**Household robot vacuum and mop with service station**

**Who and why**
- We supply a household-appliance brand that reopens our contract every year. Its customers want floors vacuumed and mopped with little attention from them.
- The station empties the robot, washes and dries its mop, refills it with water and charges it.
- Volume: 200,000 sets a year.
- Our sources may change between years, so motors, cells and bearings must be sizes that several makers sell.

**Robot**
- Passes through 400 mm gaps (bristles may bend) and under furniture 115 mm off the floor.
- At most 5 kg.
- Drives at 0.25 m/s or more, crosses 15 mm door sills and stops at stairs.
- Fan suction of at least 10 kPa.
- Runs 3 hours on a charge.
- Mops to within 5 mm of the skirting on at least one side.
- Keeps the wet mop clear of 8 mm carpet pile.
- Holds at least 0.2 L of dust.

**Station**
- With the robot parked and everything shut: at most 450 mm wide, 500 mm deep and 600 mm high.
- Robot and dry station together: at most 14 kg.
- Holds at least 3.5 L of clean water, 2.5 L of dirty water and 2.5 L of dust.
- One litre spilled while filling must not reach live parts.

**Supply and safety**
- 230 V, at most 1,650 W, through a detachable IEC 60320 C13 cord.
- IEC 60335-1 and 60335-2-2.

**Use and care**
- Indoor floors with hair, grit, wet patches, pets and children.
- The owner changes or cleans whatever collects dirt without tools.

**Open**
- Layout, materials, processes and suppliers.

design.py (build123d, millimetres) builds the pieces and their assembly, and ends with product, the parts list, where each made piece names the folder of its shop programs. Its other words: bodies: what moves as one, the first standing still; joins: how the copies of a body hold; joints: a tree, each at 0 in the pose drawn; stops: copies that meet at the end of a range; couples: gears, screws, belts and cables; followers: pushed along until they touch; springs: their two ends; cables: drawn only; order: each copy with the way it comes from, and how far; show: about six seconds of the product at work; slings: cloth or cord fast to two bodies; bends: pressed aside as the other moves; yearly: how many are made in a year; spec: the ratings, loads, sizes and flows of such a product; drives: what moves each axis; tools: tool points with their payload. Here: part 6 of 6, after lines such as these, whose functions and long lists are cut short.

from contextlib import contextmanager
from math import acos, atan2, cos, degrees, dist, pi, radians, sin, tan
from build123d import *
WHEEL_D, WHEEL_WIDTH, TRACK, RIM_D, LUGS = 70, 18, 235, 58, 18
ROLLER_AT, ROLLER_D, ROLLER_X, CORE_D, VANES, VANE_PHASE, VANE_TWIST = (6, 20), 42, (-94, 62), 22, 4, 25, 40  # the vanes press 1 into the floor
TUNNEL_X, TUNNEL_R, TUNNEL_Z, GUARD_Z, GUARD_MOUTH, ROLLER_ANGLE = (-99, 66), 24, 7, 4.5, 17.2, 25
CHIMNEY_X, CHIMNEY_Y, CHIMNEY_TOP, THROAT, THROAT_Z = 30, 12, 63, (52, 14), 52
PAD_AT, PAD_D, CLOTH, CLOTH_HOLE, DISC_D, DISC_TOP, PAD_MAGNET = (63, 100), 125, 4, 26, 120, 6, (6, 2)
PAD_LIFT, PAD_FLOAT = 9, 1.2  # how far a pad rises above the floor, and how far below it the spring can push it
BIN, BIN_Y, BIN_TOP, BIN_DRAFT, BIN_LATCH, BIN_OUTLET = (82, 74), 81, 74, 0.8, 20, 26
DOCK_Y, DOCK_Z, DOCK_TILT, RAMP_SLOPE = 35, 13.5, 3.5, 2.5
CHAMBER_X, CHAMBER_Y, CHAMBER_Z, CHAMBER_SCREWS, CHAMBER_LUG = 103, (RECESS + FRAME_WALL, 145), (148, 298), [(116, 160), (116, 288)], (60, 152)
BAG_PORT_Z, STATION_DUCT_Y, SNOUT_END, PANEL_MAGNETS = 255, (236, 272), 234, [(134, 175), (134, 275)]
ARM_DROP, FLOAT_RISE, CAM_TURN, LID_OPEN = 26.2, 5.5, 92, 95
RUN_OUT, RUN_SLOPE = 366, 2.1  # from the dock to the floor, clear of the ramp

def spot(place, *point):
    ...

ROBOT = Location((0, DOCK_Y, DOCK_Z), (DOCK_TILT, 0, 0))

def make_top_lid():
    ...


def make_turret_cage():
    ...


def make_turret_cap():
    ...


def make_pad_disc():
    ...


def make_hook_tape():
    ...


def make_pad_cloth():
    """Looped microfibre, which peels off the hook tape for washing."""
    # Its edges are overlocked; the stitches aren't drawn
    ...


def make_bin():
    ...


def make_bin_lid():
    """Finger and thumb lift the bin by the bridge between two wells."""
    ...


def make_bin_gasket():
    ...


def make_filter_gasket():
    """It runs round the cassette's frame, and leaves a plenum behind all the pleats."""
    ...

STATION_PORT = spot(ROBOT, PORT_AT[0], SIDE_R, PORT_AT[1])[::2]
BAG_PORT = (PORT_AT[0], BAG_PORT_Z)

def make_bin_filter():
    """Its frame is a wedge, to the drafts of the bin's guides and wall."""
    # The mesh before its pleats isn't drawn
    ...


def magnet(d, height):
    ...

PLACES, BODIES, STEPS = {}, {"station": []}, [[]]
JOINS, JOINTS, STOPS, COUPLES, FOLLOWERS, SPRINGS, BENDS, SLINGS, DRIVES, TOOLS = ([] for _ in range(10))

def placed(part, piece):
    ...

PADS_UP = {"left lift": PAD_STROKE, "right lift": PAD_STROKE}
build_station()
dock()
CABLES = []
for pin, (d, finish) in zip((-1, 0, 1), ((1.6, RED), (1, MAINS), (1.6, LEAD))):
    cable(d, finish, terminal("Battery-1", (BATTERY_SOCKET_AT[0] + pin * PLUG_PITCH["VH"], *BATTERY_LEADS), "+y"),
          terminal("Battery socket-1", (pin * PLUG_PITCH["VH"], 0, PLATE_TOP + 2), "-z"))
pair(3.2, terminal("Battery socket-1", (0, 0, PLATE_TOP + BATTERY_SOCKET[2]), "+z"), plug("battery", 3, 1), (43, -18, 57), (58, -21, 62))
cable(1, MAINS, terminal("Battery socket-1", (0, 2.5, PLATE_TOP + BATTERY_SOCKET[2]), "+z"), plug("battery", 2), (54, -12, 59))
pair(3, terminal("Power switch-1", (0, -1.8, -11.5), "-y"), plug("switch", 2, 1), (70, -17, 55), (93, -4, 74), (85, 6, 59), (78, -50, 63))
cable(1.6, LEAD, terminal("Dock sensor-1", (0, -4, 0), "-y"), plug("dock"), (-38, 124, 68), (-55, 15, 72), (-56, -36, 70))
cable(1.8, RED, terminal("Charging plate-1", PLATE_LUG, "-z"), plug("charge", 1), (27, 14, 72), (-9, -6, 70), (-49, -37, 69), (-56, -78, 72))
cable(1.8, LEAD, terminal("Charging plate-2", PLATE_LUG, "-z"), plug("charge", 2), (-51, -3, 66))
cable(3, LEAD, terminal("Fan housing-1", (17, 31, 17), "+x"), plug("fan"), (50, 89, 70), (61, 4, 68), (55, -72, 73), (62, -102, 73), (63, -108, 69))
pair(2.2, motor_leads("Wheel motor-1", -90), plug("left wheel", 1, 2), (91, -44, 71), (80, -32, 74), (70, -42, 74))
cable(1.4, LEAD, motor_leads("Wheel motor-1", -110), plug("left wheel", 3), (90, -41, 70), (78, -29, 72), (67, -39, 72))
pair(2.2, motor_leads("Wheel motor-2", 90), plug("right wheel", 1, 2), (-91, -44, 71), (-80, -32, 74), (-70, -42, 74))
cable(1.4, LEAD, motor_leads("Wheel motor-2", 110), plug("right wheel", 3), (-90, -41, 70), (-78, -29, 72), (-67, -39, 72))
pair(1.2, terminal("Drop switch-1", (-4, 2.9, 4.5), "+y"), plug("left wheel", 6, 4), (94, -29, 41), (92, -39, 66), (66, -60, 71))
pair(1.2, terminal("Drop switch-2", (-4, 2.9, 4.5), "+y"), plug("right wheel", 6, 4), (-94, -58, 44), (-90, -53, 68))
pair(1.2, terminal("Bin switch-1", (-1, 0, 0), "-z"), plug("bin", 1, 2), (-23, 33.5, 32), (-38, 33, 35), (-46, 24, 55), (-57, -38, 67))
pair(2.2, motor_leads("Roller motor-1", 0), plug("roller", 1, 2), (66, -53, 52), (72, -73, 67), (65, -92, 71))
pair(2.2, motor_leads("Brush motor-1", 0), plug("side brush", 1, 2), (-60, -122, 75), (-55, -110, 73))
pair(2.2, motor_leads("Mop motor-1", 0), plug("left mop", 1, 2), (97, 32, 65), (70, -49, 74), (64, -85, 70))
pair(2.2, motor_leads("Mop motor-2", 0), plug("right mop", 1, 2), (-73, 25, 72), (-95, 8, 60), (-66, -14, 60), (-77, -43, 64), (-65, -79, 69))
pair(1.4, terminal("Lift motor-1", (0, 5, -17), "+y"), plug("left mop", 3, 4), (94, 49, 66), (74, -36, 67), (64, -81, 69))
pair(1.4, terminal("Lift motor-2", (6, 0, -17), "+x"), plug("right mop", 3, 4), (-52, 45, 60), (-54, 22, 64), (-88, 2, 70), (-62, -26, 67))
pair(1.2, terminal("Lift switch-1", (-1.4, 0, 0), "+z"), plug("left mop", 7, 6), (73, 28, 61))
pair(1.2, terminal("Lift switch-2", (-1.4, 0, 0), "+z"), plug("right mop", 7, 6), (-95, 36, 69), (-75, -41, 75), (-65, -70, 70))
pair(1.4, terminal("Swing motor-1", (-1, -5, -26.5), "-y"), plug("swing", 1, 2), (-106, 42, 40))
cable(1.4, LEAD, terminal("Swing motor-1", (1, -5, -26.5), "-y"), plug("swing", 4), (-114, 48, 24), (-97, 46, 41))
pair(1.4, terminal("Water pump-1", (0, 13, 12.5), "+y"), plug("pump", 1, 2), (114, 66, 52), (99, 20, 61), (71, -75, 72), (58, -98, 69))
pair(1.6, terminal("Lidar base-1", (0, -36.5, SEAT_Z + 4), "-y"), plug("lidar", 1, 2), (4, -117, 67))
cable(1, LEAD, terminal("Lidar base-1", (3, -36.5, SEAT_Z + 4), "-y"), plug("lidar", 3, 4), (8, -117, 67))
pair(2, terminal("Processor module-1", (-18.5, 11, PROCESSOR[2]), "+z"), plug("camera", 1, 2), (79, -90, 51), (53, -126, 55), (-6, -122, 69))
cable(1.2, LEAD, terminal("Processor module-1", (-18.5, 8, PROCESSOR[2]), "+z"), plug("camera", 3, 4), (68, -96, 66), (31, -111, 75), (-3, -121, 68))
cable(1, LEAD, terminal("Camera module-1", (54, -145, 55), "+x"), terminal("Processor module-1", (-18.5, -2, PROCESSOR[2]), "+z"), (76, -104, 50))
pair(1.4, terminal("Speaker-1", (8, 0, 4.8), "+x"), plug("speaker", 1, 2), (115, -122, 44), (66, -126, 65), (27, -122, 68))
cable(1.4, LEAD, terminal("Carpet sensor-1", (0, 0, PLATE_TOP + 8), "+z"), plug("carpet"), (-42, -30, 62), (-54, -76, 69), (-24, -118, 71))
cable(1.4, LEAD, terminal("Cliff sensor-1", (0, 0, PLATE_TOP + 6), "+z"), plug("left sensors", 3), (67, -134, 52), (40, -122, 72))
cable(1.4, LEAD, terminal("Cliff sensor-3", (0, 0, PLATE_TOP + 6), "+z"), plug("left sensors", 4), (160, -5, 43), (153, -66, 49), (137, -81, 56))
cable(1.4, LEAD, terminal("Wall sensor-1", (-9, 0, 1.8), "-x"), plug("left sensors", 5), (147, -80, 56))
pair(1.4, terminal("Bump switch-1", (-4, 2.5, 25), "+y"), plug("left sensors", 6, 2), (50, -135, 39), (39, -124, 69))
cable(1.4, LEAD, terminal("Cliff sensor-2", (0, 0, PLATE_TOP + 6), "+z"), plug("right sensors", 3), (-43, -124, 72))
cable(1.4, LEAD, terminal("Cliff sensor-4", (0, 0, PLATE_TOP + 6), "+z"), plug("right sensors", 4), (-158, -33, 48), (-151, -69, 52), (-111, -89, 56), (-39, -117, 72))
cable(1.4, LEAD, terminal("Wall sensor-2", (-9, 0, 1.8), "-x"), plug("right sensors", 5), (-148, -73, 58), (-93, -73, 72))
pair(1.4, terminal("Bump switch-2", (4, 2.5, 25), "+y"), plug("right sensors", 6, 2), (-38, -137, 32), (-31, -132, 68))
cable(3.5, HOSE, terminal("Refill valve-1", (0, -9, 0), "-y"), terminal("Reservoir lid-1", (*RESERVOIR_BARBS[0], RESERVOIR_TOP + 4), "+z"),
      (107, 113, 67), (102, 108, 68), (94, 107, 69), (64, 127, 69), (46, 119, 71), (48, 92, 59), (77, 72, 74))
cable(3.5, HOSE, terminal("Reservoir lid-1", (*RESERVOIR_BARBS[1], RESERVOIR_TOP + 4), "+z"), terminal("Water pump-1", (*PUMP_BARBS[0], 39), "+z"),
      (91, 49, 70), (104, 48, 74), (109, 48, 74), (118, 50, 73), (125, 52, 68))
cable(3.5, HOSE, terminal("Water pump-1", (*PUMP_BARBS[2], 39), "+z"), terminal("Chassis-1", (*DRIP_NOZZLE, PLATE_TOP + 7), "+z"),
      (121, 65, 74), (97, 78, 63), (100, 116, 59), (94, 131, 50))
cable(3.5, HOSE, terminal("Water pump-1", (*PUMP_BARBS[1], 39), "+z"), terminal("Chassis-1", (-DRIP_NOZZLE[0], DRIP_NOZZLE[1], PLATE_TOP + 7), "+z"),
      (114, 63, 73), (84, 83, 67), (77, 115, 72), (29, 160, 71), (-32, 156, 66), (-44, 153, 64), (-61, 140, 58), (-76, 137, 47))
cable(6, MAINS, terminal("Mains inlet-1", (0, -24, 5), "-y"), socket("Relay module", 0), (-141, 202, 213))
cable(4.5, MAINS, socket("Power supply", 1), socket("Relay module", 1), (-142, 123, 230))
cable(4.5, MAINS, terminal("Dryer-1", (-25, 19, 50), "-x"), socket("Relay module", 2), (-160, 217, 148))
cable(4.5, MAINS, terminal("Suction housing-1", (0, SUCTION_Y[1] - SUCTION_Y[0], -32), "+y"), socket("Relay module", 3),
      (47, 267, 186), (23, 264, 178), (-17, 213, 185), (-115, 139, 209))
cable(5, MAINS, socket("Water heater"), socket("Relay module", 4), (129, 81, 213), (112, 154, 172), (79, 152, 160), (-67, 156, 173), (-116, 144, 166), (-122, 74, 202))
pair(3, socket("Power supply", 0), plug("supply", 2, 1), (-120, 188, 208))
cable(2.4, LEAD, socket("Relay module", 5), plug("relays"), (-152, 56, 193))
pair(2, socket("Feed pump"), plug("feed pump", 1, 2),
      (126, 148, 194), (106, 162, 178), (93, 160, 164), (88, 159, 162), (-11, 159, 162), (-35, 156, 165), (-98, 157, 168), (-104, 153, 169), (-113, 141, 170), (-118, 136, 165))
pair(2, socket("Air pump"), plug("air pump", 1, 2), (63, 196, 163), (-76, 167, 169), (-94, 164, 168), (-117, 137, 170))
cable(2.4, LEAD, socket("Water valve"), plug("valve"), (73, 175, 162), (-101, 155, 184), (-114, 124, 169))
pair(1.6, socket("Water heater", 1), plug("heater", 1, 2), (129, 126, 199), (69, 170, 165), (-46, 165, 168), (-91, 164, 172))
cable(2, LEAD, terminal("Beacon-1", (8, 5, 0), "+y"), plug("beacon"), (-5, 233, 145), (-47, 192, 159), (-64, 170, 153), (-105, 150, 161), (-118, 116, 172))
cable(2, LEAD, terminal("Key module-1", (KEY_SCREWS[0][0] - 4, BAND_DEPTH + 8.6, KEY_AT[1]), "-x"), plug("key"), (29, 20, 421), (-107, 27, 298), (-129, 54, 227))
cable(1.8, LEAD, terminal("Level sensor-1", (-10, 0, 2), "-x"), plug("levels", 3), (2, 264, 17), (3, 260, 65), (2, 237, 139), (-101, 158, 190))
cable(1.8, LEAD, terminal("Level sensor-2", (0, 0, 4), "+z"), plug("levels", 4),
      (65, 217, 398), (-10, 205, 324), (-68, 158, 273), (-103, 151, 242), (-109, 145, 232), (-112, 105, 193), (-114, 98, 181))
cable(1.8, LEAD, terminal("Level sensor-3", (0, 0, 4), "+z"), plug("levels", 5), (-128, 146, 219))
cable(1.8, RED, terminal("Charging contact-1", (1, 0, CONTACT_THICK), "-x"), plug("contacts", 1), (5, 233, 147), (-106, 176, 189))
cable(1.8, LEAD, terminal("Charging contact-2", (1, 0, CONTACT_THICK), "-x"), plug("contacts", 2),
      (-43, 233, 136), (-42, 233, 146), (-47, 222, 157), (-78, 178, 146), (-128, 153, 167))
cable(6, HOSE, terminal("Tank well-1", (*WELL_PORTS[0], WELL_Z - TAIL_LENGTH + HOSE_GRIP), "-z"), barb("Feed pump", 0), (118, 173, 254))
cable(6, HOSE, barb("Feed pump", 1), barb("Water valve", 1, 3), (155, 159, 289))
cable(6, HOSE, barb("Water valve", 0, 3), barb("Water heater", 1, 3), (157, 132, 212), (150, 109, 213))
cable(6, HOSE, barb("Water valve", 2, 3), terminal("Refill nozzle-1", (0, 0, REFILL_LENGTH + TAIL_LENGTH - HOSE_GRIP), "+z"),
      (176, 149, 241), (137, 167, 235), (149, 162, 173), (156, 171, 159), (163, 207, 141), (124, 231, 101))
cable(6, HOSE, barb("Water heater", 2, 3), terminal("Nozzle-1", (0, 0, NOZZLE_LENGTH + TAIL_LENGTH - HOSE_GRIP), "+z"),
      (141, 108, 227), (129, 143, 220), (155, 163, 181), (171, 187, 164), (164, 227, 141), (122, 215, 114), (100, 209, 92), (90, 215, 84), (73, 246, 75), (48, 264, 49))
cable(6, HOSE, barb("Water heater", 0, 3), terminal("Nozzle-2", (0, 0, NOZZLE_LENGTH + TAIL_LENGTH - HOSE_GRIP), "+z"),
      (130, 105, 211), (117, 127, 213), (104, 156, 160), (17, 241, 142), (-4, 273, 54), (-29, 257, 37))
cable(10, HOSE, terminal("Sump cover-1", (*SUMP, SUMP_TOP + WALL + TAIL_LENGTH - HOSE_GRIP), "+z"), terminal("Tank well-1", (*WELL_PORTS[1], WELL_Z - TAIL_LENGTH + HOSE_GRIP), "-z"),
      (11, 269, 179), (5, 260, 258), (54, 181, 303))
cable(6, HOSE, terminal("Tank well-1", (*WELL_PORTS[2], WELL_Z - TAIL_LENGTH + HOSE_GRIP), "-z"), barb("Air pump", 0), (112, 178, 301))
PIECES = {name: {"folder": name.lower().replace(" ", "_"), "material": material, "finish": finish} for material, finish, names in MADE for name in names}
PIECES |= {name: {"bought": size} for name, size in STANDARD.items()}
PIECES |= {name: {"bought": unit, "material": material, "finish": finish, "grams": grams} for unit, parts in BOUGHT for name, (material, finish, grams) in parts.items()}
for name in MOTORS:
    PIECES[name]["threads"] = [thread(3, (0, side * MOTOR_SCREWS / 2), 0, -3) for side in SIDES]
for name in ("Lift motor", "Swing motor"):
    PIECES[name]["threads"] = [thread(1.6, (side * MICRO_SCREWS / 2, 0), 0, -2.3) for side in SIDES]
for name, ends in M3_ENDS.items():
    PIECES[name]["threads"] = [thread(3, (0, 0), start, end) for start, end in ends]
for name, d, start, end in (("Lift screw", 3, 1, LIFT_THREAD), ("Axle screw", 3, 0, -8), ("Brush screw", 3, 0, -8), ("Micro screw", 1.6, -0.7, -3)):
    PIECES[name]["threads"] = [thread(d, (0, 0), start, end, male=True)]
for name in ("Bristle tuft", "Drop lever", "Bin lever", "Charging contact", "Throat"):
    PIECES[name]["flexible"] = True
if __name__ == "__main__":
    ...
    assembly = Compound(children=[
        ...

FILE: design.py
        *placed(make_turret_cage(), "Turret cage"),  # Turret cage
        *placed(make_turret_cap(), "Turret cap"),  # Turret cap
        *placed(make_bin(), "Bin"),  # Bin
        *placed(make_bin_filter(), "Bin filter"),  # Bin filter
        *placed(make_filter_gasket(), "Filter gasket"),  # Filter gasket
        *placed(make_bin_lid(), "Bin lid"),  # Bin lid
        *placed(make_bin_gasket(), "Bin gasket"),  # Bin gasket
        *placed(make_top_lid(), "Top lid"),  # Top lid
        *placed(make_pad_disc(), "Pad disc"),  # Pad disc
        *placed(magnet(*PAD_MAGNET), "Pad magnet"),  # Pad magnet
        *placed(make_hook_tape(), "Hook tape"),  # Hook tape
        *placed(make_pad_cloth(), "Pad cloth"),  # Pad cloth
    ])


def driving(run, pitch, working):
    turn = degrees(2 * run / WHEEL_D)
    return {"robot.slide": run, "left wheel": turn, "right wheel": -turn, "robot.turn": pitch, "lidar": 90 * working, "roller": 360 * working, "fan": 720 * working}


SHOW = [
    {"move": {"left pad": -270, "right pad": 270, "lid": LID_OPEN, "suction fan": 1440}, "seconds": 1.5},
    {"move": PADS_UP | {"lid": 0}, "seconds": 1},
    {"move": driving(55, 0, 1), "seconds": 0.5, "steady": True},
    {"move": driving(RUN_OUT, DOCK_TILT, 3), "seconds": 2, "steady": True},
    {"move": driving(RUN_OUT, DOCK_TILT, 3.5) | dict.fromkeys(PADS_UP, PAD_FLOAT), "seconds": 0.5, "steady": True},
    {"move": driving(RUN_OUT, DOCK_TILT, 5.5) | {"side brush": -720, "left pad": -720, "right pad": 720, "swing cam": CAM_TURN}, "seconds": 2}]

product = {
    "name": "Robot vacuum and mop with service station", "yearly": 200000,
    "pieces": PIECES, "bodies": BODIES, "joins": JOINS, "joints": JOINTS, "stops": STOPS, "couples": COUPLES, "followers": FOLLOWERS,
    "springs": SPRINGS, "bends": BENDS, "slings": SLINGS, "cables": CABLES, "drives": DRIVES, "tools": TOOLS, "order": STEPS[0],
    "show": SHOW,
    "spec": {"size": [394, 443, 528], "grams": 12500,  # the mass is an estimate: robot 4 kg, dry station 8.5 kg
             "volts": 230, "watts": 1160, "run_hours": 3, "hot": {"Water heater-1": 105, "Dryer-1": 60},
             "flows": [{"of": "air", "in": spot(ROBOT, 0, ROLLER_AT[0] + 15, TUNNEL_Z + 1), "out": spot(ROBOT, 0, BIN_Y, THROAT_Z), "bore": 4},
                       {"of": "air", "in": (STATION_PORT[0], SNOUT_END - 10, STATION_PORT[1]), "out": (BAG_PORT[0], CHAMBER_Y[1] - 10, BAG_PORT_Z), "bore": 24}]}}
